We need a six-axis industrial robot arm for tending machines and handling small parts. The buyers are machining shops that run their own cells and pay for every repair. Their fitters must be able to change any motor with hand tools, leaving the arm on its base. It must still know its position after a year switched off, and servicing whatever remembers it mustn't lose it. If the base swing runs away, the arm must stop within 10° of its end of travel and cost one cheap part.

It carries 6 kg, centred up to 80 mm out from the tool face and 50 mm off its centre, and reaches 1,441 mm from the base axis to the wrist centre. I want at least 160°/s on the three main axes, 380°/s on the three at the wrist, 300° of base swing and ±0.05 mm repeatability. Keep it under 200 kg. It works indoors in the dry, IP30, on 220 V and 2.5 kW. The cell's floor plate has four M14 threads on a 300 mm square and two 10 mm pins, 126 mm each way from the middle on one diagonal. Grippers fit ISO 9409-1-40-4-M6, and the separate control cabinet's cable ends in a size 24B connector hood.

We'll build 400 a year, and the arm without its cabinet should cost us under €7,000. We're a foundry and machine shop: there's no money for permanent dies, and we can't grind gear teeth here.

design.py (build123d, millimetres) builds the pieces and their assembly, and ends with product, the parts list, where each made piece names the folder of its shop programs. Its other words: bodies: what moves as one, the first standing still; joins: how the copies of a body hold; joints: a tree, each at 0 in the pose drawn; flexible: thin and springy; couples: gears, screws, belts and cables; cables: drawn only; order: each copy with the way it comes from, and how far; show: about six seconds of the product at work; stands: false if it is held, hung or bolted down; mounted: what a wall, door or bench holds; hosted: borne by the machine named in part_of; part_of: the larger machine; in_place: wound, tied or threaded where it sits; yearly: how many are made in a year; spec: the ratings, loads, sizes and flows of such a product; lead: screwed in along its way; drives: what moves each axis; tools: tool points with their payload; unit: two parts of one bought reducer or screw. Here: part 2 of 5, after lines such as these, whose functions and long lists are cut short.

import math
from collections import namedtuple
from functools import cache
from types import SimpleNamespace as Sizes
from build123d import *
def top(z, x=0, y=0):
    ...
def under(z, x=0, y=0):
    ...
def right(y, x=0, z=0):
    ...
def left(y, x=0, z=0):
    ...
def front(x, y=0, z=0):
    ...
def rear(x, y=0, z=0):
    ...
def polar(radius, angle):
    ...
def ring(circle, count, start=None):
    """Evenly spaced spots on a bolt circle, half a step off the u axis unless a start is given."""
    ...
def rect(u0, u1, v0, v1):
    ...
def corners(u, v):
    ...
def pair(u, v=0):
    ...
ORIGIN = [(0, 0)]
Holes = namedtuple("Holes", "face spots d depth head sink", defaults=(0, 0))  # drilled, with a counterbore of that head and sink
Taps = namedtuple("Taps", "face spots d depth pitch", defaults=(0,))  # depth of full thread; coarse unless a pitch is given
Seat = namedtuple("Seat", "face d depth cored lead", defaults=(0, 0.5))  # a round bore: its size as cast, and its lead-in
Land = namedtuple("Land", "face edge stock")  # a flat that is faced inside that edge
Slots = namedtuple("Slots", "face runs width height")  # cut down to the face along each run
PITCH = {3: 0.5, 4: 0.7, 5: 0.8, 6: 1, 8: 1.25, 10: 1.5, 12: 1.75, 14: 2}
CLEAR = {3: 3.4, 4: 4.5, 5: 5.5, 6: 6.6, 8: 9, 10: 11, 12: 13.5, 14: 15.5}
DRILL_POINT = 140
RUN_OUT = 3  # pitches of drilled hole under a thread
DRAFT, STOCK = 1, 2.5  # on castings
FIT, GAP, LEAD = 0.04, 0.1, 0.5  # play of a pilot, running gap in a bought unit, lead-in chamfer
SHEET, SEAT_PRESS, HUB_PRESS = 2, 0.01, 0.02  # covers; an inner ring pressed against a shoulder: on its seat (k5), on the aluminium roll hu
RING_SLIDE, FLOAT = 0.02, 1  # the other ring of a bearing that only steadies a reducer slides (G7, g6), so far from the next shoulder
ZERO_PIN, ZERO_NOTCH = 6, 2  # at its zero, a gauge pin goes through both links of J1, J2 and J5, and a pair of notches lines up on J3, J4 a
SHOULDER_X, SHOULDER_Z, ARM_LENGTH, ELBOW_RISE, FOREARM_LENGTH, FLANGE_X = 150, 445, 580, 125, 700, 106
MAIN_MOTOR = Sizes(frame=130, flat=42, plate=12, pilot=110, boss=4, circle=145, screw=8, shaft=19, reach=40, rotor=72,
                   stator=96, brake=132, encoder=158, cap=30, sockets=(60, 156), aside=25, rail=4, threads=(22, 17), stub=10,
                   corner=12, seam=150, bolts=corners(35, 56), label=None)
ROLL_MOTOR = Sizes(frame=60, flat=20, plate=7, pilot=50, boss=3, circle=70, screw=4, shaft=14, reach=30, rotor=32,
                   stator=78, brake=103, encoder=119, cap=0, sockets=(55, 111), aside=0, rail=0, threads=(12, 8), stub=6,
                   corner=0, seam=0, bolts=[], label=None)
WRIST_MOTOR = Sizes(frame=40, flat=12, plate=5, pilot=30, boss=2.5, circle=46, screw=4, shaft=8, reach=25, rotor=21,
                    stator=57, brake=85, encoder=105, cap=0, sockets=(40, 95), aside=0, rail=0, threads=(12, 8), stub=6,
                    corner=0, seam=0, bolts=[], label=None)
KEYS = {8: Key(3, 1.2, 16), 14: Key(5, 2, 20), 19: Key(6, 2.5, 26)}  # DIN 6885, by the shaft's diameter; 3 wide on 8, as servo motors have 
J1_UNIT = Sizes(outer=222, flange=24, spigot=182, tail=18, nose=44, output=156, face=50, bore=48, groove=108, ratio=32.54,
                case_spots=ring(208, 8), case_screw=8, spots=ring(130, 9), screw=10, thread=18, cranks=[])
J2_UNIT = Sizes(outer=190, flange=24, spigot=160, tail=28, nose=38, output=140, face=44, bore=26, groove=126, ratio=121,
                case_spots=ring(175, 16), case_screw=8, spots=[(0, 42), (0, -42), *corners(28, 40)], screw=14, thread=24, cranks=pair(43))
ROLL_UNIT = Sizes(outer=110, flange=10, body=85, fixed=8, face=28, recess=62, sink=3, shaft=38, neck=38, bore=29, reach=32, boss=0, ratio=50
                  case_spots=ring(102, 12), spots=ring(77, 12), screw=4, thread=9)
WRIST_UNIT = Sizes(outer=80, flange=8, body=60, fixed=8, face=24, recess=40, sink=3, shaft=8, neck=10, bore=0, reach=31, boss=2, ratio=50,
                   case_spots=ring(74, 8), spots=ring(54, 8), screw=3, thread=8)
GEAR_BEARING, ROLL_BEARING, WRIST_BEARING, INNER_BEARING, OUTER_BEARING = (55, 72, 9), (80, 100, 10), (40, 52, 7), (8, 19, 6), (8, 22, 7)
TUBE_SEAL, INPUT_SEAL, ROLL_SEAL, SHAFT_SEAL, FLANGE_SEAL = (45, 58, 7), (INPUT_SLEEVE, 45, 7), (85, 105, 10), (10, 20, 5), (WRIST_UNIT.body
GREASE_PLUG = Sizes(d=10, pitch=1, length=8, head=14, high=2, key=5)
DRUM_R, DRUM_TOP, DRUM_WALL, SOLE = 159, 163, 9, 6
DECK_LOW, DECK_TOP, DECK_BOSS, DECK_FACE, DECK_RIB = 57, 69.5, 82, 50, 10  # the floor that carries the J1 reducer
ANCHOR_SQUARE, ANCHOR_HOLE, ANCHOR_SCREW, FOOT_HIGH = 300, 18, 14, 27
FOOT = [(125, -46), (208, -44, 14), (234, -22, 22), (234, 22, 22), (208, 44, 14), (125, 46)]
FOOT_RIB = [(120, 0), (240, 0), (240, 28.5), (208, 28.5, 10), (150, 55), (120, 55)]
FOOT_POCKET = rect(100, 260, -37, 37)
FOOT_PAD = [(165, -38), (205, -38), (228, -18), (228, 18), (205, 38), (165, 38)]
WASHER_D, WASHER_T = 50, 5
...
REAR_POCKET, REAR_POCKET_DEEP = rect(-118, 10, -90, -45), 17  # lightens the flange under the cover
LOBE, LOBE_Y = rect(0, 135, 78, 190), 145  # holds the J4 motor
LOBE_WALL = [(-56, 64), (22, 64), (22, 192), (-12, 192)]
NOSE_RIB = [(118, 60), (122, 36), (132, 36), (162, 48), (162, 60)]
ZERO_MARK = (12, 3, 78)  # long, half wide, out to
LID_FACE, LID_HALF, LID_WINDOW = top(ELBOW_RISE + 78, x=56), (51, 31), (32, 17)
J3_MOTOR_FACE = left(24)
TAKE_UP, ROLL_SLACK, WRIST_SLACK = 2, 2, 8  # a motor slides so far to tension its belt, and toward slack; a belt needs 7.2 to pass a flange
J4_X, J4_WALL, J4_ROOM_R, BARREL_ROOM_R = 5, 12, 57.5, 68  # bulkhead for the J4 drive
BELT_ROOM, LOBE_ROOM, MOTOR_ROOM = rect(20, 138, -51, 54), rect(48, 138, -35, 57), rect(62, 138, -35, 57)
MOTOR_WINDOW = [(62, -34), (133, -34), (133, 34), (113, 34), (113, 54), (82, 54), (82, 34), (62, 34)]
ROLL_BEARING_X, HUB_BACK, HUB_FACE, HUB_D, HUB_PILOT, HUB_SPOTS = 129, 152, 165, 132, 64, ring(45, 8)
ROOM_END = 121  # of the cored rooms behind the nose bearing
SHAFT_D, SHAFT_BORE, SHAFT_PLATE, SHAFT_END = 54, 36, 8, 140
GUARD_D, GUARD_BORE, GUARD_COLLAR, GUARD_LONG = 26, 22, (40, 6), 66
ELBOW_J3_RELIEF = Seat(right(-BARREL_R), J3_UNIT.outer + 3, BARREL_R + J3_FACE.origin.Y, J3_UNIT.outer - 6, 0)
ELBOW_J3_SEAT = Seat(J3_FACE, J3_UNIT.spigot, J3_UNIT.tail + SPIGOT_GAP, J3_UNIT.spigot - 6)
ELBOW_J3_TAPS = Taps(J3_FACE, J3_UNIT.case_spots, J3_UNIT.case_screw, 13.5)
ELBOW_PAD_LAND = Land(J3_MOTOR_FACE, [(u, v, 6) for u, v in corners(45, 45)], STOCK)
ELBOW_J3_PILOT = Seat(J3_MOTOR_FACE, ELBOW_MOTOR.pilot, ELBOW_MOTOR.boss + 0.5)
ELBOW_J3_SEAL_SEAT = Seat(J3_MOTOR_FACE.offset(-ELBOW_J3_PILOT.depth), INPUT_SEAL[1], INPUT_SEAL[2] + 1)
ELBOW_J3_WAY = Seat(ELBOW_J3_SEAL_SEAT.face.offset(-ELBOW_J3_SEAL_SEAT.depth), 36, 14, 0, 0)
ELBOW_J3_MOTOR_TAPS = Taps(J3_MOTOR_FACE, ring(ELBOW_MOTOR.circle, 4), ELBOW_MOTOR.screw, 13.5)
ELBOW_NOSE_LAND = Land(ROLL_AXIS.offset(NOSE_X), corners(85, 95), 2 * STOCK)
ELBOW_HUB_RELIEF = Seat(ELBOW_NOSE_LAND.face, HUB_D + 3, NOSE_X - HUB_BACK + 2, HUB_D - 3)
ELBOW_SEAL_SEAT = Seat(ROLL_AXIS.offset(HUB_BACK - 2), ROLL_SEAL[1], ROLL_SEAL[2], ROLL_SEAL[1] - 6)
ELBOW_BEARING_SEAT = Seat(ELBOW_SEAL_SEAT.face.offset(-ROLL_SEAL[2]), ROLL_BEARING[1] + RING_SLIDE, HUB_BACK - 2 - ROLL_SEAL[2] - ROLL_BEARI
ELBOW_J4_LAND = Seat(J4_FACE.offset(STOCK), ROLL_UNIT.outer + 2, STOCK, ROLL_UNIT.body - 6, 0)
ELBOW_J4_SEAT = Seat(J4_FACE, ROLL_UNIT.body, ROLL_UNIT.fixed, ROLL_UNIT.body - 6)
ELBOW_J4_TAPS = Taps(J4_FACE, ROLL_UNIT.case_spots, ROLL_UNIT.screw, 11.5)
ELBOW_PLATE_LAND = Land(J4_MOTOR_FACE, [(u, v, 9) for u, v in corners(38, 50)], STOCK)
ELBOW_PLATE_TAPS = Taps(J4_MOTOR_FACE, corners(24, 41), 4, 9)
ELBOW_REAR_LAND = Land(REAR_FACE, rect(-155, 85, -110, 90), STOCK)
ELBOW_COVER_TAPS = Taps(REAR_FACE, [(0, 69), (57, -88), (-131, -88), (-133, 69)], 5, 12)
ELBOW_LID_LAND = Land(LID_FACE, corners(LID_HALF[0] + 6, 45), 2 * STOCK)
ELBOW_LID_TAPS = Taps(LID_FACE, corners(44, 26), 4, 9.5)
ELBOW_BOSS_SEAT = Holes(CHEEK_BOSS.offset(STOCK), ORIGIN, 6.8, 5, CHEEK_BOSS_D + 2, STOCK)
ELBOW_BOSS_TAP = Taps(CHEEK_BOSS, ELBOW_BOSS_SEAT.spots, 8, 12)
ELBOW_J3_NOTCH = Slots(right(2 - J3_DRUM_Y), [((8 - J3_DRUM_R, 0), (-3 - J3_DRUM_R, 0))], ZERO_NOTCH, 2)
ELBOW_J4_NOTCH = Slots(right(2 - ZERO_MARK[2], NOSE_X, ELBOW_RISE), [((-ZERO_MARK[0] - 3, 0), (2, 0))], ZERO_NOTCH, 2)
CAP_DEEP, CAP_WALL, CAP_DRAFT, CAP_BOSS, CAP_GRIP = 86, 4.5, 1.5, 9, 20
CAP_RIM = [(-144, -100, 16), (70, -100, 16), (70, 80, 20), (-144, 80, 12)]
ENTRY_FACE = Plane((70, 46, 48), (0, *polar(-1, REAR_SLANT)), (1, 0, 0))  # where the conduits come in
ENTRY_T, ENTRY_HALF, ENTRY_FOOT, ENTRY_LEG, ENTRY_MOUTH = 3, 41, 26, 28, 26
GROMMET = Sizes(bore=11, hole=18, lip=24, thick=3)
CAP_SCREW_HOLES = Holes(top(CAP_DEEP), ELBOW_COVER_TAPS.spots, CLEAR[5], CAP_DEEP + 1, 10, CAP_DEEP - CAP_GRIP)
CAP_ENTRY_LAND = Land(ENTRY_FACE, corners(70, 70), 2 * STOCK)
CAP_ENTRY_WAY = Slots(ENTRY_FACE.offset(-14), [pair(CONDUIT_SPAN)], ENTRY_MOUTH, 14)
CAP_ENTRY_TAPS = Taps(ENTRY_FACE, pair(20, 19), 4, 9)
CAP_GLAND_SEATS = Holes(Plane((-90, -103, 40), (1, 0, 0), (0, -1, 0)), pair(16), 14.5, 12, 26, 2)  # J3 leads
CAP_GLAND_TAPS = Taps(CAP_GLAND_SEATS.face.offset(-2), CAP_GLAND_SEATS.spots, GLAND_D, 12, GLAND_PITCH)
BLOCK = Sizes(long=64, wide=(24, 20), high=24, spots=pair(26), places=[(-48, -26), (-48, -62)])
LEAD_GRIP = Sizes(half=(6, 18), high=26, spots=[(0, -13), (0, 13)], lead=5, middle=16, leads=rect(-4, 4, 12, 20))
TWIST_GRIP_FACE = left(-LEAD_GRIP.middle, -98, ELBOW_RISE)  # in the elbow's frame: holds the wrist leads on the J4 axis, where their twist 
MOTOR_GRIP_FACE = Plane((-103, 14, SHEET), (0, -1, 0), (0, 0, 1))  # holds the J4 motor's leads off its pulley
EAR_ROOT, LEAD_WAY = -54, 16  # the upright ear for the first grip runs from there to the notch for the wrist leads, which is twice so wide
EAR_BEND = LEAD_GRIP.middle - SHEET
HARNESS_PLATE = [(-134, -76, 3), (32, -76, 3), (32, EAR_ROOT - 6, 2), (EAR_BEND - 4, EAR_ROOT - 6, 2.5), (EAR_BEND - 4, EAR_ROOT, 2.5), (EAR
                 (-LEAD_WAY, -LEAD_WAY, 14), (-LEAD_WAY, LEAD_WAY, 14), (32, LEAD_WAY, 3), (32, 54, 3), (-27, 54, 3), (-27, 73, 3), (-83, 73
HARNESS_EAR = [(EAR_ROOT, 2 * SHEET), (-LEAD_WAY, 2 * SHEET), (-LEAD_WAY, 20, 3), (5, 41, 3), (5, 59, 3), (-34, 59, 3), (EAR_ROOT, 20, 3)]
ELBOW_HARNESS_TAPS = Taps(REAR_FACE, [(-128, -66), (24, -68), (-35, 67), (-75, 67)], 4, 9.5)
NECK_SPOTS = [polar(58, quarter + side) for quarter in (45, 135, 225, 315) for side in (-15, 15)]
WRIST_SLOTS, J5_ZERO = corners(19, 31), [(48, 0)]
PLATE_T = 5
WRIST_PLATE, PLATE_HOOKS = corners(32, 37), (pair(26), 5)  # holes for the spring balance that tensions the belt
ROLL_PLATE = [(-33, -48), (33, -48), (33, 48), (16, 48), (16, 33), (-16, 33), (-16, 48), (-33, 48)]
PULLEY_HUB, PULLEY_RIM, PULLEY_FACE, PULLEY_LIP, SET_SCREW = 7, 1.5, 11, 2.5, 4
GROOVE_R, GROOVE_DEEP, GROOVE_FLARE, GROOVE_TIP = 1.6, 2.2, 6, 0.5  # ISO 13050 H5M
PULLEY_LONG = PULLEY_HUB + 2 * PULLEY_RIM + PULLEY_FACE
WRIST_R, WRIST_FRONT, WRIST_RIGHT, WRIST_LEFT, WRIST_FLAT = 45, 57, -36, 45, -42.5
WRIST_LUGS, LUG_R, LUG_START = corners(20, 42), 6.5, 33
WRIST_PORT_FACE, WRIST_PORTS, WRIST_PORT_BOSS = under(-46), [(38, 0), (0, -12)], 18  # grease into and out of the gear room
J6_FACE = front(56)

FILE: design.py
WRIST_J6_SEAT = Seat(front(WRIST_FRONT), WRIST_UNIT.outer, WRIST_FRONT - J6_FACE.origin.X + WRIST_UNIT.flange, 40)
WRIST_J6_TAPS = Taps(J6_FACE.offset(-WRIST_UNIT.flange), WRIST_UNIT.case_spots, WRIST_UNIT.screw, 7)
WRIST_J6_WAY = Seat(WRIST_J6_TAPS.face, 45, 31, WRIST_J6_SEAT.cored, 0)
WRIST_LUG_TAPS = Taps(front(WRIST_FRONT), WRIST_LUGS, 4, 11)
WRIST_ZERO_HOLE = Holes(left(WRIST_LEFT), J5_ZERO, ZERO_PIN, 14)
WRIST_PORT_SEATS = Holes(WRIST_PORT_FACE.offset(2), WRIST_PORTS, 9, 27, WRIST_PORT_BOSS + 2, 2)
WRIST_PORT_TAPS = Taps(WRIST_PORT_FACE, WRIST_PORTS, GREASE_PLUG.d, 10, GREASE_PLUG.pitch)


# ================================================================ modelling helpers

def fillet_points(points, radius=0):
    """For each corner of a closed polygon, the corner itself or the start, middle and end of the arc that rounds it."""
    out = []
    for before, here, after in zip(points[-1:] + points[:-1], points, points[1:] + points[:1]):
        corner, r = Vector(here[:2]), here[2] if len(here) > 2 else radius
        a, b = (Vector(before[:2]) - corner).normalized(), (Vector(after[:2]) - corner).normalized()
        half = math.acos(max(-1, min(1, a.dot(b)))) / 2
        if not r or half > math.radians(88):
            out.append([corner])
        else:
            run = r / math.tan(half)
            out.append([corner + a * run, corner + (a + b).normalized() * (r / math.sin(half) - r), corner + b * run])
    return out


def outline(points, radius=0):
    """A sketch from the corners of a polygon; a third number rounds that corner."""
    area = sum(a[0] * b[1] - a[1] * b[0] for a, b in zip(points, points[1:] + points[:1]))
    bends, edges = fillet_points(points if area > 0 else points[::-1], radius), []
    for bend, following in zip(bends, bends[1:] + bends[:1]):
        if len(bend) == 3:
            edges.append(Edge.make_three_point_arc(*bend))
        if (following[0] - bend[-1]).length > 1e-5:
            edges.append(Edge.make_line(bend[-1], following[0]))
    return Face(Wire(edges))


def grown(points, by):
    """An anticlockwise polygon with every side moved outward."""
    out = []
    for before, here, after in zip(points[-1:] + points[:-1], points, points[1:] + points[:1]):
        a, b = (Vector(here[:2]) - Vector(before[:2])).normalized(), (Vector(after[:2]) - Vector(here[:2])).normalized()
        move = Vector(a.Y + b.Y, -a.X - b.X) * (by / (1 + a.dot(b)))
        out.append((here[0] + move.X, here[1] + move.Y, *(max(r + by, 1) for r in here[2:])))
    return out


def stadium(half, radius):
    return [(u, v, radius) for u, v in corners(half + radius, radius)]


def lean(depth, angle=DRAFT):
    return depth * math.tan(math.radians(angle))


def prism(face, points, depth, radius=0):
    """An outline drawn on a face and extruded out of it."""
    with BuildPart() as part:
        extrude(face * outline(points, radius), amount=depth, dir=face.z_dir)
    return part.part


def slab(face, points, depth, radius=0, edge=0, draft=DRAFT):
    """The same with draft, and with the edge of its end rounded."""
    with BuildPart() as part:
        extrude(outline(points, radius), amount=depth, taper=draft)
        if edge:
            fillet(part.edges().group_by(Axis.Z)[-1], edge)
    return part.part.moved(face.location)


def astride(points, to_right, to_left, radius=0, edge=0):
    """A side view (x, z) drawn out to both sides of the parting at y = 0."""
    return [slab(right(0), points, to_right, radius, edge), slab(left(0), [(-p[0], *p[1:]) for p in points], to_left, radius, edge)]


def turned(profile, face=Plane.XY):
    """A half section (radius, height) revolved about the face's normal."""
    with BuildPart() as part:
        revolve(Plane.XZ * outline(profile), Axis.Z)
    return part.part.moved(face.location)


def rod(d, low, high, face=Plane.XY):
    return turned(rect(0, d / 2, low, high), face)


def broken(profile, size=LEAD):
    """An anticlockwise half section with its square outer corners chamfered."""
    out = []
    for before, here, after in zip(profile[-1:] + profile[:-1], profile, profile[1:] + profile[:1]):
        corner = Vector(here)
        a, b = Vector(before) - corner, Vector(after) - corner
        if here[0] > 0 and abs(a.dot(b)) < 1e-6 and b.cross(a).Z > 0 and min(a.length, b.length) > 2 * size:
            out += [tuple(corner + way.normalized() * size)[:2] for way in (a, b)]
        else:
            out.append(here)
    return out


def stepped(outside, inside):
    """A half section from its outer and inner steps, each (diameter, from, to) and rising."""
    side = lambda steps: [(d / 2, z) for d, low, high in steps for z in sorted({low, high})]
    return side(outside) + side(inside)[::-1]


def cut(*tools):
    add(tools, mode=Mode.SUBTRACT)


def blend(part, radius):
    """Rounds the edges where the last feature meets the rest."""
    fillet(part.edges(Select.NEW), radius)


def cut_at(face, spots, tool):
    with Locations(face), Locations(*spots):
        add(tool, mode=Mode.SUBTRACT)


def point(d):
    return d / 2 / math.tan(math.radians(DRILL_POINT / 2))


def pitch_of(taps):
    return taps.pitch or PITCH[taps.d]


def core_of(taps):
    """The tap drill, and how deep it goes at its full diameter."""
    return round(taps.d - pitch_of(taps), 1), taps.depth + RUN_OUT * pitch_of(taps)


def drill(*patterns):
    for holes in patterns:
        mouth = [(holes.head / 2, 0), (holes.head / 2, -holes.sink), (holes.d / 2, -holes.sink)] if holes.head else [(holes.d / 2, 0)]
        cut_at(holes.face, holes.spots, turned([(0, 0), *mouth, (holes.d / 2, -holes.depth), (0, -holes.depth - point(holes.d))]))


def tap(*patterns):
    for taps in patterns:
        core, deep = core_of(taps)
        cut_at(taps.face, taps.spots, turned([(0, 0), (taps.d / 2, 0), (taps.d / 2, -taps.depth), (core / 2, -taps.depth), (core / 2, -deep), (0, -deep - point(core))]))


def bore(*seats):
    for seat in seats:
        mouth = [(seat.d / 2 + seat.lead, 0), (seat.d / 2, -seat.lead)] if seat.lead else [(seat.d / 2, 0)]
        cut(turned([(0, 0), *mouth, (seat.d / 2, -seat.depth), (0, -seat.depth)], seat.face))


def skim(*lands):
    for land in lands:
        cut(prism(land.face, land.edge, land.stock))


def slot(*patterns):
    for slots in patterns:
        with BuildSketch(slots.face) as sketch:
            for start, end in slots.runs:
                SlotCenterPoint((Vector(start) + Vector(end)) / 2, end, slots.width)
        extrude(sketch.sketch, amount=slots.height, dir=slots.face.z_dir, mode=Mode.SUBTRACT)


def keyway_to(shaft):
    """How far from the axis a hub's keyway reaches."""
    return shaft / 2 + KEYS[shaft].out + 0.3


def keyway(shaft, low, high):
    half = KEYS[shaft].wide / 2
    return prism(top(low), rect(0, keyway_to(shaft), -half, half), high - low)


def hexagon(face, across, depth):
    return prism(face, ring(across / math.cos(math.pi / 6), 6), depth)


def plate(edge, thickness, holes=(), radius=0):
    """A flat blank with round holes, each set as (spots, diameter)."""
    with BuildPart() as part:
        extrude(outline(edge, radius), amount=thickness)
        for spots, d in holes:
            with Locations(*spots):
                Hole(d / 2)
    return part.part


def flank(module, teeth, backlash):
    """Radius and half angle of an involute tooth from root to tip, at 20 degrees."""
    pressure, pitch = math.radians(20), module * teeth / 2
    base, root, tip = pitch * math.cos(pressure), pitch - 1.25 * module, pitch + module
    involute = lambda r: math.tan(a := math.acos(min(base / r, 1))) - a
    half = (math.pi * module / 2 - backlash) / (2 * pitch) + involute(pitch)
    start = max(base, root)
    radii = [root] * (root < base) + [start + (tip - start) * k / 4 for k in range(5)]
    return [(r, math.degrees(half - involute(r))) for r in radii]


def spur(teeth):
    """The sketch of a spur gear with a tooth on the x axis."""
    side, step, edges = flank(GEAR_MODULE, teeth, BACKLASH), 360 / teeth, []
    (root, foot), (tip, land) = side[0], side[-1]
    for k in range(teeth):
        at = k * step
        edges += [Edge.make_spline([Vector(polar(r, at - a)) for r, a in side]),
                  Edge.make_three_point_arc(polar(tip, at - land), polar(tip, at), polar(tip, at + land)),
                  Edge.make_spline([Vector(polar(r, at + a)) for r, a in side[::-1]]),
                  Edge.make_three_point_arc(polar(root, at + foot), polar(root, at + step / 2), polar(root, at + step - foot))]
    return Face(Wire(edges))


# ================================================================ base

@cache
def base_form():
    with BuildPart() as foot:
        add(slab(top(SOLE), FOOT, FOOT_RIB[-1][1]))
        add(prism(right(50), FOOT_RIB, 100), mode=Mode.INTERSECT)
        blend(foot, 2.5)
        cut(slab(under(80), FOOT_POCKET, 80 - FOOT_RIB[2][1], 8, 3, 1.5))
        blend(foot, 2)
        add(slab(under(SOLE), FOOT_PAD, SOLE + STOCK, 8, draft=5))
    with BuildPart() as part:
        high = DRUM_TOP + STOCK
        add(turned([(0, SOLE), (DRUM_R, SOLE), (DRUM_R - lean(high - SOLE), high), (0, high)]))
        with PolarLocations(0, 4, 45):
            add(foot.part)
        blend(part, 2)
        add(slab(top(SOLE), rect(BOX_END - 2 * STOCK, -110, -BOX_SIDE, BOX_SIDE), BOX_TOP - SOLE, 8, 4))
        blend(part, 3)
        door = DOOR_FACE.origin
        add(slab(top(SOLE), rect(door.X - DOOR_HALF[0] - 2, door.X + DOOR_HALF[0] + 2, BOX_SIDE - WALL, door.Y + 4.5), door.Z + DOOR_HALF[1]))
        add(slab(STOP_FACE.offset(-6), STOP_PAD, 6 + STOCK, 4, draft=3))
        well = DRUM_R - DRUM_WALL - 2
        cut(turned([(0, DECK_TOP), (well - lean(high - DECK_TOP, 1.5), DECK_TOP, 6), (well, high), (0, high)]))
    return part.part


@cache
def base_hollow():
    """The room under the deck and the inside of the rear box."""
    with BuildPart() as box:
        add(prism(top(-STOCK), rect(BOX_END + BOX_WALL, -100, -BOX_SIDE + BOX_WALL + 1, BOX_SIDE - BOX_WALL - 1), BOX_TOP - BOX_WALL + STOCK, 10))
        fillet(box.edges().group_by(Axis.Z)[-1], 5)
        cut(rod(2 * DRUM_R - 2, -10, BOX_TOP))
        cut(prism(STOP_FACE.offset(-STOP_BOSS), corners(STOP_HALF[0], STOP_HALF[1] + 2), STOP_BOSS, 9))
    with BuildPart() as part:
        boss = DECK_FACE - STOCK
        add(turned([(0, -STOCK), (DRUM_R - DRUM_WALL, -STOCK), (DRUM_R - DRUM_WALL, DECK_LOW, 6), (DECK_BOSS + 3, DECK_LOW, 3), (DECK_BOSS, boss), (0, boss)]))
        with PolarLocations(0, 4, 45):
            cut(prism(right(DECK_RIB / 2), [(DECK_BOSS + 3, DECK_LOW), (DECK_BOSS + 3, boss + 4), (DRUM_R - 8, 10), (DRUM_R - 8, DECK_LOW)], DECK_RIB))
        cut(prism(top(DECK_FACE - 1, OUTLET_X), rect(-10, 10, DECK_BOSS - 8, DRUM_R), DECK_LOW - DECK_FACE + 1))
        add(box.part)
        add(prism(rear(-120), rect(-55, 55, -STOCK, boss)[:2] + [(55, boss, 12), (-55, boss, 12)], 50))
        add(rod(BASE_TUBE_SEAT.cored, boss - 1, DECK_TOP + 1))
        add(prism(PANEL_FACE.offset(-12), corners(*PANEL_WINDOW), 18, 10))
        add(prism(DOOR_FACE.offset(-14), corners(*DOOR_WINDOW), 19, 5))
    return part.part


def make_base():
    with BuildPart() as part:
        add(base_form())
        cut(base_hollow())
        skim(BASE_SOLE, BASE_TOP, BASE_STOP_PAD, BASE_PANEL_LAND, BASE_DOOR_LAND)
        bore(BASE_DECK_LAND, BASE_CARRIER_SEAT, BASE_TUBE_REBATE, BASE_TUBE_SEAT)
        cut(turned(rect((SUMP_D - SUMP_WIDE) / 2, (SUMP_D + SUMP_WIDE) / 2, CARRIER_Z - SUMP_DEEP, CARRIER_Z)))
        drill(BASE_ANCHOR_HOLES, BASE_CARRIER_HOLES, BASE_DRAINS, BASE_SUMP_WELL, BASE_OUTLET, BASE_FOOT_PINS, BASE_STOP_DOWELS, BASE_ZERO_HOLE)
        tap(BASE_TUBE_TAPS, BASE_STOP_TAPS, BASE_PANEL_TAPS, BASE_DOOR_TAPS, BASE_OUTLET_TAP, BASE_EARTH_TAP)
    return part.part


WASHER = broken(rect(CLEAR[ANCHOR_SCREW] / 2, WASHER_D / 2, 0, WASHER_T))


def make_anchor_washer():
    with BuildPart() as part:
        revolve(Plane.XZ * outline(WASHER), Axis.Z)
    return part.part


STOP_SIDE = [(-STOP_HALF[0], -STOP_HALF[1], 3), (STOP_HALF[0], -STOP_HALF[1], 3), (STOP_HALF[0], -TONGUE_ROOT / 2, 8), (STOP_HALF[0] + TONGUE_LONG, -TONGUE_TIP / 2, 2)]
STOP_EDGE = STOP_SIDE + [(u, -v, r) for u, v, r in STOP_SIDE[::-1]]
STOP_HOLES = Holes(top(STOP_HIGH), BASE_STOP_TAPS.spots, CLEAR[BASE_STOP_TAPS.d], STOP_HIGH + 1, 15, 9)
STOP_DOWEL_HOLES = Holes(top(STOP_HIGH), BASE_STOP_DOWELS.spots, STOP_DOWEL[0] + 0.2, STOP_HIGH + 1)  # with play, so that any stop goes on any base


def make_j1_stop():
    """The two dogs under the rim meet the buffers on its tongue just past 170 degrees. In an overrun at full speed the tongue bends,
    stops the robot within 7 degrees, and is then replaced; two hardened dowels carry that force into the base."""
    with BuildPart() as part:
        extrude(outline(STOP_EDGE), amount=STOP_HIGH)
        drill(STOP_HOLES, STOP_DOWEL_HOLES)
    return part.part


TUBE = broken(stepped([(TUBE_FLANGE, -TUBE_PLATE, 0), (TUBE_D - FIT, 0, TUBE_TOP - DECK_FACE)], [(TUBE_BORE, -TUBE_PLATE, TUBE_TOP - DECK_FACE)]), 1)
TUBE_HOLES = Holes(under(-TUBE_PLATE), BASE_TUBE_TAPS.spots, CLEAR[BASE_TUBE_TAPS.d], TUBE_PLATE + 0.5)


def make_cable_tube():
    """Guards the harness through J1 and keeps the grease in."""
    with BuildPart() as part:
        revolve(Plane.XZ * outline(TUBE), Axis.Z)
        drill(TUBE_HOLES)
    return part.part


PANEL_TAPS = [Taps(top(PANEL_T), INLET.spots, 4, PANEL_T + 1.5), Taps(top(PANEL_T), EARTH_SPOT, 5, PANEL_T + 2)]


def make_connector_panel():
    with BuildPart() as part:
        add(plate(corners(*PANEL_HALF), PANEL_T, [(BASE_PANEL_TAPS.spots, CLEAR[BASE_PANEL_TAPS.d])], 6))
        extrude(outline(corners(*INLET.window), 3), amount=PANEL_T, mode=Mode.SUBTRACT)
        tap(*PANEL_TAPS)
    return part.part


DOOR_STRAP_TAPS = Taps(under(0), [(u, -v) for u, v in STRAP_SPOTS], 3, DOOR_T + 1.5)
STANDOFF_D, STANDOFF_SPOTS = 4.2, [(u, v + BOARD_V) for u, v in BOARD_SPOTS]


def make_battery_door():
    with BuildPart() as part:
        add(plate(corners(*DOOR_HALF), DOOR_T, [(BASE_DOOR_TAPS.spots, CLEAR[BASE_DOOR_TAPS.d]), (STANDOFF_SPOTS, STANDOFF_D)], 5))
        tap(DOOR_STRAP_TAPS)
    return part.part


def make_battery_strap():
    """A hat section that holds both cells to the door, with a tab over each end; a foam pad lies between it and their poles."""
    inner, outer, side, crown = STRAP_T, 2 * STRAP_T, STRAP_INSIDE + STRAP_T, STRAP_HIGH + STRAP_T
    half = [(STRAP_HALF, 0), (STRAP_HALF, STRAP_T), (side, STRAP_T, inner), (side, crown, outer)]
    inside = [(STRAP_INSIDE, STRAP_HIGH, inner), (STRAP_INSIDE, 0, outer)]
    other = lambda points: [(-p[0], *p[1:]) for p in points[::-1]]
    with BuildPart() as part:
        extrude(Plane.XZ * outline(half + other(half) + other(inside) + inside), amount=STRAP_WIDE / 2, both=True)
        end, low = CELL_LENGTH / 2 + PAD_SET, STRAP_HIGH - STRAP_TAB[1]
        tab = [(end, STRAP_HIGH, inner), (end, low), (end + STRAP_T, low), (end + STRAP_T, crown, outer)]
        extrude(Plane.YZ * outline(tab + other(tab)), amount=STRAP_TAB[0], both=True)
        with Locations(*[(u, 0) for u, _ in STRAP_SPOTS]):
            Hole(CLEAR[DOOR_STRAP_TAPS.d] / 2)
    return part.part


def make_battery_board():
    """Joins the two backup cells through diodes and feeds the six encoders."""
    with BuildPart() as part:
        add(plate(corners(*BOARD_HALF), BOARD_T, [(BOARD_SPOTS, 3.2)]))
    return part.part


# ================================================================ turntable

def roofed(low, high, reach):
    """A layer that is thickest at the parting, for draft."""
    rise = lean(reach)
    return prism(front(-reach), [(-reach, low + rise), (0, low), (reach, low + rise), (reach, high - rise), (0, high), (-reach, high - rise)], 2 * reach)

@cache
def turntable_form():
    with BuildPart() as rim:
        add(rod(2 * RIM_R, 100, 210))
        add(roofed(RIM_LOW, RIM_TOP, RIM_R + 10), mode=Mode.INTERSECT)
        fillet(rim.edges().filter_by(GeomType.LINE, reverse=True), 2.5)
    with BuildPart() as junction:
        deep = STOCK - JUNCTION_FACE.origin.Y
        add(slab(right(0), grown(JUNCTION, lean(deep)), deep, 8))
        add(slab(right(0), EYE_PAD, EYE_PAD_Y, 3, 2.5))
        cut(prism(top(HOOD_Z + 2), HOOD_BAY, 40))
    with BuildPart() as leg:
        loft([right(0) * outline(LEG), right(LEG_LEFT) * outline(LEG_FAR)], ruled=True)
        fillet(leg.edges().group_by(Axis.Y)[-1].sort_by(SortBy.LENGTH)[-1], 3)
        add(slab(right(0), LEG, LEG_RIGHT, edge=3))
        add(prism(top(RIM_TOP - 12), rect(28, 171, -LEG_RIGHT - 7, LEG_LEFT + 7), 10.5))
        blend(leg, 6)
    with BuildPart() as gusset:
        loft([right(-y) * outline(rect(GUSSET_BACK, x, RIM_LOW + 20, z)) for y, x, z in GUSSET], ruled=True)
        fillet(gusset.edges().filter_by(Axis.Z).sort_by(Axis.X)[-2], 8)
        add(prism(top(RIM_TOP - 13), grown([(x, -y) for y, x, _ in GUSSET[::-1]] + [(GUSSET_BACK, 0), (GUSSET_BACK, -GUSSET[-1][0])], 7), 10))
        blend(gusset, 6)
    with BuildPart() as part:
        add([rim.part, rod(2 * SKIRT_R + 4, J1_FACE.origin.Z - STOCK, RIM_LOW + 10)])
        cut(*[prism(side, rect(-80, 80, 100, SKIRT_FLATS_TOP), 20) for side in (right(-SKIRT_FLATS), left(SKIRT_FLATS))])
        add(astride(MOTOR_BOX, MOTOR_BOX_HALF, MOTOR_BOX_HALF, 4, 2))
        add(astride(REAR_LEDGE, MOTOR_BOX_HALF - 2, MOTOR_BOX_HALF - 2, 4, 2))
        blend(part, 4)
        add(junction.part)
        blend(part, 3)
        add(leg.part)
        add(gusset.part)
        add(slab(right(0), UPPER_PAD, UPPER_PAD_Y, 5, 2.5))
        blend(part, 4)
        add(slab(right(0), grown(BUFFER_PAD, 1), BUFFER_PAD_Y, 5, 2.5))
        fillet([edge for edge in part.edges(Select.NEW) if edge.center().Y < -UPPER_PAD_Y], 3)
        drum, deep = J2_UNIT.outer / 2 + 0.5, STOCK - J2_FACE.origin.Y
        add(turned([(0, -24), (66, -24), (drum, 0), (drum - lean(deep), deep), (0, deep)], right(0, SHOULDER_X, SHOULDER_Z)))
        add(slab(left(0, SHOULDER_X, SHOULDER_Z), MOTOR_PAD, J2_MOTOR_FACE.origin.Y + STOCK, 6))
        add(slab(right(0), HORNS, HORN_Y, edge=2))
        blend(part, 4)
        add(slab(HATCH_FACE.offset(-6), corners(*HATCH_HALF), 6 + STOCK, 4, draft=3))
    return part.part


@cache
def turntable_hollows():
    """The gear chamber with the motor room, junction box and leg; the J2 grease chamber; the rim's relief; the gap behind the horns."""
    motor = J1_MOTOR_FACE.origin
    with BuildPart() as junction:
        add(prism(right(-LEG_RIGHT - 3), grown(JUNCTION, -WALL), -JUNCTION_FACE.origin.Y - LEG_RIGHT - 15, 5))
        cut(prism(top(HOOD_Z - 14), grown(HOOD_BAY, WALL), 40))
        add(prism(JUNCTION_FACE.offset(-14), grown(JUNCTION, -JUNCTION_LAND), 20, 5))
        add(prism(JUNCTION_CLAMP.offset(-6), rect(-CONDUIT_SPAN - 17, CONDUIT_SPAN + 17, -55, 0), CLAMP_AXIS + 22))
    with BuildPart() as leg:
        add(prism(right(LEG_LEFT - WALL - 2), LEG_ROOM, LEG_LEFT + LEG_RIGHT - 2 * WALL - 3))
        cut(turned([(0, -100), (83, -100), (83, -36), (96, -27), (96, 0), (0, 0)], J2_FACE))
    with BuildPart() as rooms:
        add(prism(top(FLOOR_Z), rect(MOTOR_BOX[0][0] + WALL + 1, 31, -ROOM_HALF, ROOM_HALF), HOOD_Z - 14 - FLOOR_Z, 6))
        add([junction.part, leg.part, prism(top(WELL_Z), FLOOR_WELL, 36, 5)])
        cut(rod(BOSS_D, WELL_Z, FLOOR_Z), prism(top(WELL_Z, motor.X), corners(MOTOR_LAND, MOTOR_LAND), motor.Z + STOCK - WELL_Z, 8))
        high = GRIP_FACE.origin.Z + STOCK - WELL_Z
        cut_at(top(WELL_Z), TURNTABLE_GRIP_SEATS.spots, turned([(0, 0), (GRIP_POST / 2 + lean(high, 5), 0), (GRIP_POST / 2, high), (0, high)]))
        add(prism(top(HOOD_Z - 20), HOOD_MOUTH, 30, 6))
        add(prism(HATCH_FACE.offset(-12), corners(12, 24), 16, 5))
        mouth, way = TURNTABLE_J1_SEAT.cored / 2, TURNTABLE_TUBE_WAY.cored / 2
        add(turned([(0, 105), (mouth, 105), (mouth, 142, 3), (SKIRT_R - 10, 146, 4), (SKIRT_R - 10, GEAR_CEILING, 4), (way, GEAR_CEILING), (way, 190), (0, 190)]))
        add(rod(TURNTABLE_J1_PILOT.cored, PINION_Z - 8, 190, top(0, motor.X)))
    mouth, floor, way = TURNTABLE_J2_SEAT.cored / 2, -TURNTABLE_J2_SEAT.depth + STOCK, TURNTABLE_J2_PILOT.cored / 2
    chamber = turned([(0, -110), (way, -110), (way, -86), (54, -86, 6), (54, -66), (72, -52, 6), (72, floor), (mouth, floor), (mouth, 6), (0, 6)], J2_FACE)
    with BuildPart() as relief:
        add(turned(RIM_RELIEF))
        cut(rod(TURNTABLE_J1_PILOT.cored + 2 * WALL, PINION_Z - 20, RIM_LOW, top(0, motor.X)))
        cut_at(top(RIM_LOW - 1, motor.X), TURNTABLE_J1_MOTOR_TAPS.spots, rod(20, 0, 20))
        cut(prism(top(FLOOR_Z - WALL), rect(MOTOR_BOX[0][0], 160, -MOTOR_BOX_HALF - 2, MOTOR_BOX_HALF + 2), 30))
    with BuildPart() as horns:
        add(prism(right(1), rect(SHOULDER_X - 56, SHOULDER_X + 56, 515, 570), HORN_BACK + 1))
        cut(rod(J2_UNIT.outer + 2, -5, 40, right(0, SHOULDER_X, SHOULDER_Z)))
    return rooms.part, chamber, relief.part, horns.part


def make_turntable():
    with BuildPart() as part:
        add(turntable_form())
        cut(*turntable_hollows())
        skim(TURNTABLE_SOLE, TURNTABLE_GATE_LAND, TURNTABLE_HOOD_LAND, TURNTABLE_MOTOR_LAND, TURNTABLE_J2_LAND, TURNTABLE_JUNCTION_LAND, TURNTABLE_HATCH_LAND, TURNTABLE_PAD_LAND)
        bore(TURNTABLE_CASE_REBATE, TURNTABLE_J1_SEAT, TURNTABLE_BEARING_SEAT, TURNTABLE_SEAL_SEAT, TURNTABLE_TUBE_WAY)
        bore(TURNTABLE_J1_REBATE, TURNTABLE_J1_PILOT, TURNTABLE_J2_SEAT, TURNTABLE_J2_PILOT, TURNTABLE_J2_SEAL_SEAT)
        slot(TURNTABLE_DOG_SEATS)
        drill(TURNTABLE_PORT_SEATS, TURNTABLE_VENT_SEAT, TURNTABLE_BLANK_SEATS, TURNTABLE_HORN_HOLES, TURNTABLE_GLAND_SEATS, TURNTABLE_GRIP_SEATS, TURNTABLE_ZERO_HOLE, TURNTABLE_SLING_SEAT)
        tap(TURNTABLE_J1_TAPS, TURNTABLE_DOG_TAPS, TURNTABLE_HOOD_TAPS, TURNTABLE_J1_MOTOR_TAPS, TURNTABLE_PORT_TAPS, TURNTABLE_VENT_TAP, TURNTABLE_BLANK_TAPS)
        tap(TURNTABLE_J2_TAPS, TURNTABLE_JUNCTION_TAPS, TURNTABLE_HATCH_TAPS, TURNTABLE_J2_MOTOR_TAPS, TURNTABLE_GLAND_TAPS, TURNTABLE_GRIP_TAPS, TURNTABLE_EYE_TAP, TURNTABLE_SLING_TAP)
    return part.part


def dome(foot, crown, low, high, edge):
    """A tapered crown between two rounded outlines."""
    with BuildPart() as part:
        loft([top(low) * outline(foot), top(high) * outline(crown)], ruled=True)
        fillet(part.edges().group_by(Axis.Z)[-1], edge)
    return part.part


HOOD_SOLE = Land(under(0), corners(220, 100), STOCK)
HOOD_HOLES = Holes(top(HOOD_PLATE + 1), TURNTABLE_HOOD_TAPS.spots, CLEAR[4], HOOD_PLATE + 2, 8, 1)


@cache
def hood_form():
    with BuildPart() as part:
        add(slab(top(-STOCK), HOOD_FLANGE, STOCK + HOOD_PLATE + 0.5, 6, 1.5, 3))
        add(dome(HOOD_FOOT, HOOD_CROWN, 0, HOOD_HIGH, HOOD_EDGE))
        blend(part, 3)
    return part.part


@cache
def hood_hollow():
    return dome(grown(HOOD_FOOT, -HOOD_WALL), grown(HOOD_CROWN, -HOOD_WALL), -STOCK, HOOD_HIGH - HOOD_WALL, HOOD_EDGE - HOOD_WALL)


def make_motor_hood():
    with BuildPart() as part:
        add(hood_form())
        cut(hood_hollow())
        skim(HOOD_SOLE)
        drill(HOOD_HOLES)
    return part.part


def on_face(face, source, spots):
    """Spots of one face as another face sees them."""
    return [tuple(face.to_local_coords(source.from_local_coords(spot)))[:2] for spot in spots]


JUNCTION_CLAMP_SPOTS = on_face(JUNCTION_FACE, JUNCTION_CLAMP, CLAMP_SPOTS)


def make_junction_cover():
    with BuildPart() as part:
        add(plate(JUNCTION, SHEET, [(TURNTABLE_JUNCTION_TAPS.spots, CLEAR[4]), (JUNCTION_CLAMP_SPOTS, CLEAR[5])], 5))
    return part.part


def make_hatch():
    with BuildPart() as part:
        add(plate(corners(*HATCH_HALF), SHEET, [(TURNTABLE_HATCH_TAPS.spots, CLEAR[4])], 3))
    return part.part


GEAR_SHOULDER = TURNTABLE_SEAL_SEAT.face.origin.Z - FLOAT - GEAR_BEARING[2] - GEAR_Z
GEAR_BLANK = broken(stepped([(GEAR_MODULE * (GEAR_TEETH + 2), 0, GEAR_WIDE), (60, GEAR_WIDE, GEAR_SHOULDER), (GEAR_BEARING[0] + SEAT_PRESS, GEAR_SHOULDER, GEAR_SHOULDER + GEAR_BEARING[2])],
                            [(GEAR_PILOT, 0, GEAR_RECESS), (J1_UNIT.bore, GEAR_RECESS, GEAR_SHOULDER + GEAR_BEARING[2])]))
GEAR_HOLES = Holes(top(GEAR_WIDE), GEAR_SPOTS, CLEAR[5], GEAR_WIDE + 1, 10, 6)


def make_centre_gear():
    """Turns the input of the J1 reducer round the cable tube."""
    with BuildPart() as part:
        revolve(Plane.XZ * outline(GEAR_BLANK), Axis.Z)
        extrude(spur(GEAR_TEETH), amount=GEAR_SHOULDER + GEAR_BEARING[2], mode=Mode.INTERSECT)
        drill(GEAR_HOLES)
    return part.part


PINION_SINK = J1_MOTOR_FACE.origin.Z - MAIN_MOTOR.reach - PINION_Z
PINION_BLANK = broken(stepped([(GEAR_MODULE * (PINION_TEETH + 2), 0, PINION_WIDE), (PINION_HUB, PINION_WIDE, PINION_LONG)],
                              [(END_WASHER[1] + 1, 0, PINION_SINK), (MAIN_MOTOR.shaft, PINION_SINK, PINION_LONG)]))
PINION_TAP = Taps(left(PINION_HUB / 2, z=PINION_LONG - 6), ORIGIN, SET_SCREW, 9)


def make_pinion():
    """Keyed to the J1 motor's shaft, and hung on a washer under its end."""
    with BuildPart() as part:
        revolve(Plane.XZ * outline(PINION_BLANK), Axis.Z)
        extrude(spur(PINION_TEETH), amount=PINION_LONG, mode=Mode.INTERSECT)
        cut(keyway(MAIN_MOTOR.shaft, 0, PINION_LONG))
        tap(PINION_TAP)
    return part.part


# ================================================================ upper arm

@cache
def arm_form():
    rim = [tuple(COVER_FACE.from_local_coords((0, v, STOCK)))[1:] for v in RIM_RUN]
    (low_end, low_middle), (high_middle, high_end) = ARM_RAMPS
    with BuildPart() as beam:
        with BuildSketch(front(-100)):
            with BuildLine():
                ThreePointArc(low_end, low_middle, rim[0])
                Line(*rim)
                ThreePointArc(rim[1], high_middle, high_end)
                Line(high_end, ARM_BACK[0])
                FilletPolyline(*ARM_BACK, radius=40)
                Line(ARM_BACK[-1], low_end)
            make_face()
        extrude(amount=200, dir=(1, 0, 0))
        add(slab(right(ARM_PARTING), ARM_PLAN, 125) + slab(left(ARM_PARTING), ARM_PLAN, 45), mode=Mode.INTERSECT)
        fillet([edge for edge in beam.edges(Select.NEW) if edge.center().Y < ARM_PARTING - 30], 3)
    with BuildPart() as part:
        add(beam.part)
        for z, (r, outer, inner) in ((0, SHOULDER_DISC), (ARM_LENGTH, ELBOW_DISC)):
            add(turned([(0, outer), (r - 0.3, outer, 2.5), (r, ARM_PARTING), (r - lean(inner - ARM_PARTING), inner, 1.5), (0, inner)], left(0, z=z)))
        for y, z in LUGS:
            add(slab(front(55, y, z), corners(*LUG_HALF), LUG_X - 55, 3.5, 1.5, 4))
        for seat, d in ((ARM_J2_RELIEF, ARM_J2_RELIEF.cored), (ARM_J3_SEAT, ARM_J3_SEAT.d - 6)):
            cut(turned([(0, 0), (d / 2 + 1, 0), (d / 2, STOCK - seat.depth), (0, STOCK - seat.depth)], seat.face))
        d, deep = ELBOW_POCKET
        cut(turned([(0, 0), (d / 2 + 1, 0), (d / 2, -deep, 6), (0, -deep)], ARM_J3_SEAT.face))
    return part.part


@cache
def arm_channel():
    with BuildPart() as part:
        add(slab(left(-230), CHANNEL_PLAN, 115))
        add(prism(front(-100), CHANNEL_FLOOR, 200), mode=Mode.INTERSECT)
    return part.part


def make_upper_arm():
    with BuildPart() as part:
        add(arm_form())
        cut(arm_channel())
        skim(ARM_RIM_LAND, ARM_GATE_LAND)
        bore(ARM_J2_RELIEF, ARM_J2_SEAT, ARM_J3_SEAT)
        slot(ARM_J2_POCKETS, ARM_ZERO_NOTCH)
        drill(ARM_J2_HOLES, ARM_J3_HOLES, ARM_J2_PORT, ARM_J3_PORTS, ARM_ZERO_HOLE)
        tap(ARM_COVER_TAPS, ARM_LUG_TAPS, *ARM_PORT_TAPS)
    return part.part


ARM_GUIDE_SPOTS = [(u, v) for v in ARM_GUIDES for u, _ in GUIDE_TAPS.spots]


def make_arm_cover():
    with BuildPart() as part:
        add(plate(ARM_COVER, SHEET, [(ARM_COVER_TAPS.spots, CLEAR[4]), (ARM_GUIDE_SPOTS, CLEAR[GUIDE_TAPS.d])]))
    return part.part


def clamp_half(high, split):
    """One jaw of the conduit clamp, with its two half bores on the split."""
    with BuildPart() as part:
        extrude(outline(corners(CLAMP_HALF, CLAMP_T / 2)), amount=high)
        cut_at(right(0, z=split), pair(CONDUIT_SPAN), rod(CONDUIT_D, -CLAMP_T, CLAMP_T))
    return part.part


def make_clamp_foot():
    with BuildPart() as part:
        add(clamp_half(CLAMP_AXIS, CLAMP_AXIS))
        tap(CLAMP_FOOT_TAPS, CLAMP_CAP_TAPS)
    return part.part


def make_clamp_cap():
    """Its bores lie a little low, so that it bites into the corrugations."""
    with BuildPart() as part:
        add(clamp_half(CLAMP_CAP, -CLAMP_PINCH))
        drill(CLAMP_CAP_HOLES)
    return part.part


def make_conduit_guide():
    """Keeps the conduits off the cover and lets them slide, so that a bow that is pressed together gives its length to the other.
    Its mouths are rounded for the corrugations."""
    with BuildPart() as part:
        add(prism(GUIDE_WINDOW.face, GUIDE_EDGE, CLAMP_T))
        slot(GUIDE_WINDOW)
        fillet([edge for side in part.faces().filter_by(Axis.Y) for edge in side.inner_wires()[0].edges()], GUIDE_ROUND)
        tap(GUIDE_TAPS)
    return part.part


# ================================================================ elbow

@cache
def elbow_form():
    with BuildPart() as web:
        loft([right(y - 5 * (k == 0)) * outline(edge) for k, (y, edge) in enumerate(CHEEK_FAR)], ruled=True)
    with BuildPart() as flange:
        add(prism(REAR_FACE.offset(-REAR_PLATE - 3), REAR_RIM, REAR_PLATE + 20))
        ridge = [(-150, -REAR_PLATE + lean(150)), (0, -REAR_PLATE), (80, -REAR_PLATE + lean(80)), (80, -40), (-150, -40)]
        cut(prism(Plane(REAR_FACE.from_local_coords((0, 120)), REAR_FACE.x_dir, -REAR_FACE.y_dir), ridge, 240))
    with BuildPart() as part:
        add(turned(BARREL, ROLL_AXIS))
        lid = LID_FACE.origin
        add(astride(rect(lid.X - LID_HALF[0] - 1, lid.X + LID_HALF[0] + 1, lid.Z - 30, lid.Z + 3), LID_HALF[1] + 1, LID_HALF[1] + 1))
        blend(part, 3)
        add(astride(CHEEK, CHEEK_Y, CHEEK_FAR[0][0], 4, 2.5))
        blend(part, 4)
        add(turned([(0, -14), (J3_DRUM_R - 16, -14), (J3_DRUM_R + 1, 0), (J3_DRUM_R + 1 - lean(J3_DRUM_Y), J3_DRUM_Y, 1), (0, J3_DRUM_Y)], right(0)))
        add(web.part)
        add(flange.part)
        add(slab(left(0), [(-x, z) for x, z in LOBE], LOBE_Y - 0.5, 8, 4))
        add(slab(left(0), [(-x, z) for x, z in LOBE_WALL], LOBE_Y - 1, 5))
        add(slab(left(0), corners(44.5, 44.5), J3_MOTOR_FACE.origin.Y + STOCK, 8))
        add(astride(NOSE_RIB, 9, 9, 2))
        long, half, out = ZERO_MARK
        add(slab(right(-NOSE_R + 3, NOSE_X - 1 - long / 2, ELBOW_RISE), corners(long / 2, half), out - NOSE_R + 3, draft=5))
        cut(prism(REAR_FACE.offset(STOCK), corners(200, 200), 80))
        cut(slab(left(-BARREL_R - 4), [(-x, z) for x, z in CHEEK_POCKET], BARREL_R + 4 + J3_FACE.origin.Y - STOCK, 6, 2, 1.5))
        boss, high = CHEEK_BOSS_D / 2, J3_FACE.origin.Y - CHEEK_BOSS.origin.Y
        add(turned([(0, -high), (boss + lean(high + STOCK, 2), -high), (boss, STOCK), (0, STOCK)], CHEEK_BOSS))
        relief, seat = ELBOW_J3_RELIEF, ELBOW_J3_SEAT
        step, floor = -J3_FACE.origin.Y + STOCK, -J3_FACE.origin.Y - seat.depth + STOCK
        cut(turned([(0, 0), (48, 0, 4), (50, floor), (seat.cored / 2, floor), (seat.cored / 2 + 0.5, step), (relief.cored / 2, step), (relief.cored / 2 + 1, 85), (0, 85)], right(0)))
    return part.part

@cache
def elbow_hollow():
    """Belt room, motor room and the way of the roll shaft."""
    bulkhead, behind = J4_X - STOCK, J4_X + J4_WALL
    with BuildPart() as barrel:
        add(turned([(0, behind), (BARREL_ROOM_R, behind, 4), (BARREL_ROOM_R, ROOM_END, 4), (0, ROOM_END)], ROLL_AXIS))
        cut(rod(2 * J3_DRUM_R + 4, -100, 100, right(0)), *[prism(right(J3_FACE.origin.Y + 5, x), grown(CHEEK_POCKET, 5.5), 50, 8) for x in (0, -20)])
    with BuildPart() as part:
        wall, seat, mouth = ELBOW_J4_SEAT.cored / 2, ELBOW_BEARING_SEAT.cored / 2, ELBOW_HUB_RELIEF.cored / 2
        pilot, step = J4_X + ROLL_UNIT.fixed - 1, NOSE_X - ELBOW_HUB_RELIEF.depth + STOCK
        lip, ledge = ELBOW_SEAL_SEAT.cored / 2, step - ELBOW_SEAL_SEAT.depth
        add(turned([(0, -90), (J4_ROOM_R, -90), (J4_ROOM_R, bulkhead), (wall, bulkhead), (wall, pilot), (seat, pilot), (seat, ledge), (lip, ledge),
                    (lip, step), (mouth, step), (mouth, NOSE_X + 8), (0, NOSE_X + 8)], ROLL_AXIS))
        add([barrel.part, prism(right(26), CHEEK_ROOM, 54, 3)])
        loft([right(y) * outline(edge, 3) for y, edge in WEB_ROOM], ruled=True)
        add([prism(ROLL_AXIS.offset(-90), BELT_ROOM, 90 + bulkhead, 10), prism(REAR_FACE.offset(-REAR_POCKET_DEEP), REAR_POCKET, 30, 6)])
        add([prism(ROLL_AXIS.offset(behind), LOBE_ROOM, ROOM_END - behind, 6), prism(ROLL_AXIS.offset(behind), MOTOR_ROOM, ROLL_MOTOR.encoder + 3 - J4_WALL, 6)])
        add(prism(ROLL_AXIS.offset(-5), MOTOR_WINDOW, 30, 3))
        add(prism(LID_FACE.offset(-25), corners(*LID_WINDOW), 32, 8))
        cut(prism(REAR_FACE.offset(STOCK + 5), corners(200, 200), 80))
    return part.part


def make_elbow_housing():
    with BuildPart() as part:
        add(elbow_form())
        cut(elbow_hollow())
        skim(ELBOW_PAD_LAND, ELBOW_NOSE_LAND, ELBOW_PLATE_LAND, ELBOW_REAR_LAND, ELBOW_LID_LAND)
        bore(ELBOW_J3_RELIEF, ELBOW_J3_SEAT, ELBOW_J3_PILOT, ELBOW_J3_SEAL_SEAT, ELBOW_J3_WAY)
        bore(ELBOW_HUB_RELIEF, ELBOW_SEAL_SEAT, ELBOW_BEARING_SEAT, ELBOW_J4_LAND, ELBOW_J4_SEAT)
        slot(ELBOW_J3_NOTCH, ELBOW_J4_NOTCH)
        drill(ELBOW_BOSS_SEAT)
        tap(ELBOW_J3_TAPS, ELBOW_J3_MOTOR_TAPS, ELBOW_J4_TAPS, ELBOW_PLATE_TAPS, ELBOW_COVER_TAPS, ELBOW_HARNESS_TAPS, ELBOW_LID_TAPS, ELBOW_BOSS_TAP)
    return part.part


CAP_SOLE = Land(under(0), corners(160, 110), STOCK)


@cache
def cap_form():
    entry = ENTRY_FACE.origin
    with BuildPart() as part:
        add(slab(top(-STOCK), CAP_RIM, CAP_DEEP + STOCK, edge=5, draft=CAP_DRAFT))
        add(slab(top(-STOCK), rect(entry.X - 16, entry.X + 3.5, entry.Y - ENTRY_HALF, entry.Y + 31), CAP_DEEP - 6))
        gland = CAP_GLAND_SEATS.face.origin
        add(slab(top(-STOCK), rect(gland.X - 32, gland.X + 32, gland.Y, gland.Y + 7), gland.Z + 18))
    return part.part


@cache
def cap_hollow():
    with BuildPart() as part:
        add(slab(top(-STOCK), grown(CAP_RIM, -CAP_WALL), CAP_DEEP - CAP_WALL + STOCK, edge=3, draft=CAP_DRAFT))
        for u, v in CAP_SCREW_HOLES.spots:
            out = math.copysign(CAP_BOSS, u) if u else 0
            cut(prism(top(-STOCK, u + out, v + math.copysign(CAP_BOSS, v)), corners(CAP_BOSS + abs(out), 2 * CAP_BOSS), CAP_DEEP + STOCK, CAP_BOSS))
    return part.part


def make_elbow_cover():
    with BuildPart() as part:
        add(cap_form())
        cut(cap_hollow())
        skim(CAP_SOLE, CAP_ENTRY_LAND)
        slot(CAP_ENTRY_WAY)
        drill(CAP_SCREW_HOLES, CAP_GLAND_SEATS)
        tap(CAP_ENTRY_TAPS, CAP_GLAND_TAPS)
    return part.part


ENTRY_CLAMP = Plane((0, -CLAMP_AXIS, ENTRY_LEG - CLAMP_T / 2 - 2), (1, 0, 0), (0, 1, 0))


def make_conduit_bracket():
    """An angle over the cover's opening that carries the last clamp."""
    back = -CLAMP_AXIS - ENTRY_T
    section = [(back, 0, 2 * ENTRY_T), (ENTRY_FOOT, 0), (ENTRY_FOOT, ENTRY_T), (-CLAMP_AXIS, ENTRY_T, ENTRY_T), (-CLAMP_AXIS, ENTRY_LEG), (back, ENTRY_LEG)]
    with BuildPart() as part:
        extrude(Plane.YZ * outline(section), amount=ENTRY_HALF, both=True)
        cut_at(top(0), pair(CONDUIT_SPAN), rod(GROMMET.hole, 0, ENTRY_T))
        cut_at(top(0), CAP_ENTRY_TAPS.spots, rod(CLEAR[4], 0, ENTRY_T))
        cut_at(ENTRY_CLAMP, CLAMP_SPOTS, rod(CLEAR[5], -ENTRY_T, 0))
    return part.part


EAR_FACE = front(LEAD_GRIP.middle)
EAR_SPOTS = [tuple(REAR_FACE.to_local_coords(TWIST_GRIP_FACE.from_local_coords(spot)))[1:] for spot in LEAD_GRIP.spots]
BLOCK_SPOTS = [(x + u, y) for x, y in BLOCK.places for u, _ in BLOCK.spots]
HARNESS_SPOTS = ELBOW_HARNESS_TAPS.spots + BLOCK_SPOTS + on_face(top(0), MOTOR_GRIP_FACE, LEAD_GRIP.spots)


def make_harness_plate():
    """Its notch is open, so that it comes off the leads when the belt is changed."""
    with BuildPart() as part:
        add(plate(HARNESS_PLATE, SHEET, [(HARNESS_SPOTS, CLEAR[4])]))
        with BuildSketch(right(-LEAD_WAY, EAR_BEND, 2 * SHEET)):
            Circle(2 * SHEET)
            Circle(SHEET, mode=Mode.SUBTRACT)
            Rectangle(2 * SHEET, 2 * SHEET, align=(Align.MIN, Align.MAX), mode=Mode.INTERSECT)
        extrude(amount=-LEAD_WAY - EAR_ROOT)
        add(prism(EAR_FACE, HARNESS_EAR, SHEET))
        cut_at(EAR_FACE, EAR_SPOTS, rod(CLEAR[4], 0, SHEET))
    return part.part


def make_elbow_lid():
    with BuildPart() as part:
        add(plate(corners(*LID_HALF), SHEET, [(ELBOW_LID_TAPS.spots, CLEAR[4])], 5))
    return part.part


SHAFT_X = J4_X + ROLL_UNIT.face
SHAFT_LONG, SHAFT_PILOT = SHAFT_END - SHAFT_X, ROLL_UNIT.sink - 0.5
ROLL_SHAFT = broken(stepped([(ROLL_UNIT.recess - FIT, -SHAFT_PILOT, 0), (ROLL_UNIT.body - 1, 0, SHAFT_PLATE), (SHAFT_D - FIT, SHAFT_PLATE, SHAFT_LONG)],
                            [(GUARD_COLLAR[0], -SHAFT_PILOT, GUARD_COLLAR[1] - ROLL_UNIT.sink + GAP), (SHAFT_BORE, GUARD_COLLAR[1] - ROLL_UNIT.sink + GAP, SHAFT_LONG)]))
SHAFT_HOLES = Holes(under(0), ROLL_UNIT.spots, CLEAR[ROLL_UNIT.screw], SHAFT_PLATE + 0.5)
SHAFT_TAPS = Taps(top(SHAFT_LONG), HUB_SPOTS, 5, 12.5)


def make_roll_shaft():
    """Carries the J4 torque from the reducer to the hub, and the wrist leads in its bore."""
    with BuildPart() as part:
        revolve(Plane.XZ * outline(ROLL_SHAFT), Axis.Z)
        drill(SHAFT_HOLES)
        tap(SHAFT_TAPS)
    return part.part


HUB_SHOULDER = ROLL_BEARING_X + ROLL_BEARING[2]
ROLL_HUB = broken(stepped([(ROLL_BEARING[0] + HUB_PRESS, ROLL_BEARING_X, HUB_SHOULDER), (ROLL_SEAL[0], HUB_SHOULDER, HUB_BACK),
                           (HUB_D, HUB_BACK, HUB_FACE), (HUB_PILOT - FIT, HUB_FACE, HUB_FACE + 4)], [(SHAFT_D, ROLL_BEARING_X, SHAFT_END), (SHAFT_BORE, SHAFT_END, HUB_FACE + 4)]))
HUB_HOLES = Holes(top(HUB_FACE + 4), HUB_SPOTS, CLEAR[5], HUB_FACE + 4.5 - SHAFT_END)
HUB_TAPS = Taps(top(HUB_FACE), NECK_SPOTS, 8, HUB_FACE - HUB_BACK + 2.5)


def make_roll_hub():
    """Takes the forearm's screws. It turns under the forearm's weight, so the nose bearing's inner ring is pressed on it, and grips harder when warm.
    The outer ring, whose load stands still, slides, so that the reducer alone locates J4; a wave spring holds both rings toward the shoulder with 400 N."""
    with BuildPart() as part:
        revolve(Plane.XZ * outline(ROLL_HUB), Axis.Z)
        drill(HUB_HOLES)
        tap(HUB_TAPS)
    return part.part


GUARD = broken(stepped([(GUARD_D, -GUARD_LONG, 0), (GUARD_COLLAR[0] - GAP, 0, GUARD_COLLAR[1])], [(GUARD_BORE, -GUARD_LONG, GUARD_COLLAR[1])]))


def make_guard_tube():
    """Keeps the wrist leads off the fast input of the J4 reducer."""
    with BuildPart() as part:
        revolve(Plane.XZ * outline(GUARD), Axis.Z)
    return part.part


def motor_taps(motor):
    return Taps(under(0), ring(motor.circle, 4), motor.screw, PLATE_T + 1.5)


def motor_plate(edge, motor, spots, travel, holes=()):
    """Slides in its slots to tension the belt."""
    with BuildPart() as part:
        add(plate(edge, PLATE_T, [(ORIGIN, motor.pilot + 0.3), *holes], 3))
        slot(Slots(top(0), [((u - travel / 2, v), (u + travel / 2, v)) for u, v in spots], CLEAR[4] + 0.5, PLATE_T))
        tap(motor_taps(motor))
    return part.part


def make_roll_motor_plate():
    return motor_plate(ROLL_PLATE, ROLL_MOTOR, ELBOW_PLATE_TAPS.spots, ROLL_SLACK + TAKE_UP)


def make_wrist_motor_plate():
    return motor_plate(WRIST_PLATE, WRIST_MOTOR, WRIST_SLOTS, WRIST_SLACK + TAKE_UP, [PLATE_HOOKS])


def tip_of(pulley):
    return pulley.teeth * BELT_PITCH / math.pi - 2 * BELT_LINE


def pulley_blank(pulley):
    teeth, end, long = PULLEY_HUB + PULLEY_RIM, PULLEY_LONG - PULLEY_RIM, PULLEY_LONG + pulley.web
    return broken(stepped([(pulley.hub, 0, PULLEY_HUB), (tip_of(pulley) + 2 * PULLEY_LIP, PULLEY_HUB, teeth), (tip_of(pulley), teeth, end), (pulley.spigot + pulley.press, end, long)],
                          [(pulley.bore, 0, PULLEY_LONG)] + [(GUARD_D + 1.5, PULLEY_LONG, long)] * bool(pulley.web)), 0.3)


def pulley_tap(pulley):
    """Over the key."""
    return Taps(front(pulley.hub / 2, z=PULLEY_HUB / 2), ORIGIN, SET_SCREW, (pulley.hub - pulley.bore) / 2 + 2)


def groove_half(pulley):
    """From the bottom of a groove on the x axis to the middle of the next land: start, middle and end of its three arcs."""
    tip, step = tip_of(pulley) / 2, 180 / pulley.teeth
    centre, along, across = Vector(tip - GROOVE_DEEP + GROOVE_R, 0), Vector(polar(1, GROOVE_FLARE)), Vector(polar(1, 90 + GROOVE_FLARE))
    beside = centre + across * (GROOVE_R + GROOVE_TIP)
    corner = beside + along * (math.sqrt((tip - GROOVE_TIP) ** 2 - beside.dot(across) ** 2) - beside.dot(along))
    out = corner.normalized()
    land = math.degrees(math.atan2(out.Y, out.X))
    return ([centre + Vector(polar(GROOVE_R, angle)) for angle in (180, 135, 90 + GROOVE_FLARE)],
            [corner + way * GROOVE_TIP for way in (-across, (out - across).normalized(), out)],
            [Vector(polar(tip, angle)) for angle in (land, (land + step) / 2, step)])


def toothed_pulley(pulley):
    """The turned blank with its HTD grooves."""
    bottom, corner, _ = groove_half(pulley)
    other = lambda points: [Vector(p.X, -p.Y) for p in points[::-1]]
    with BuildSketch() as groove:
        with BuildLine():
            ThreePointArc(other(bottom)[0], bottom[0], bottom[-1])
            for side in (bottom[-1:] + corner, other(bottom[-1:] + corner)[::-1]):
                Line(*side[:2])
                ThreePointArc(*side[1:])
                Line(side[-1], (tip_of(pulley), 0))
        make_face()
    with BuildPart() as part:
        revolve(Plane.XZ * outline(pulley_blank(pulley)), Axis.Z)
        with BuildSketch(top(PULLEY_HUB + PULLEY_RIM)), PolarLocations(0, pulley.teeth):
            add(groove.sketch)
        extrude(amount=PULLEY_FACE, mode=Mode.SUBTRACT)
    return part.part


def keyed_pulley(pulley):
    with BuildPart() as part:
        add(toothed_pulley(pulley))
        cut(keyway(pulley.bore, 0, PULLEY_LONG))
        tap(pulley_tap(pulley))
    return part.part
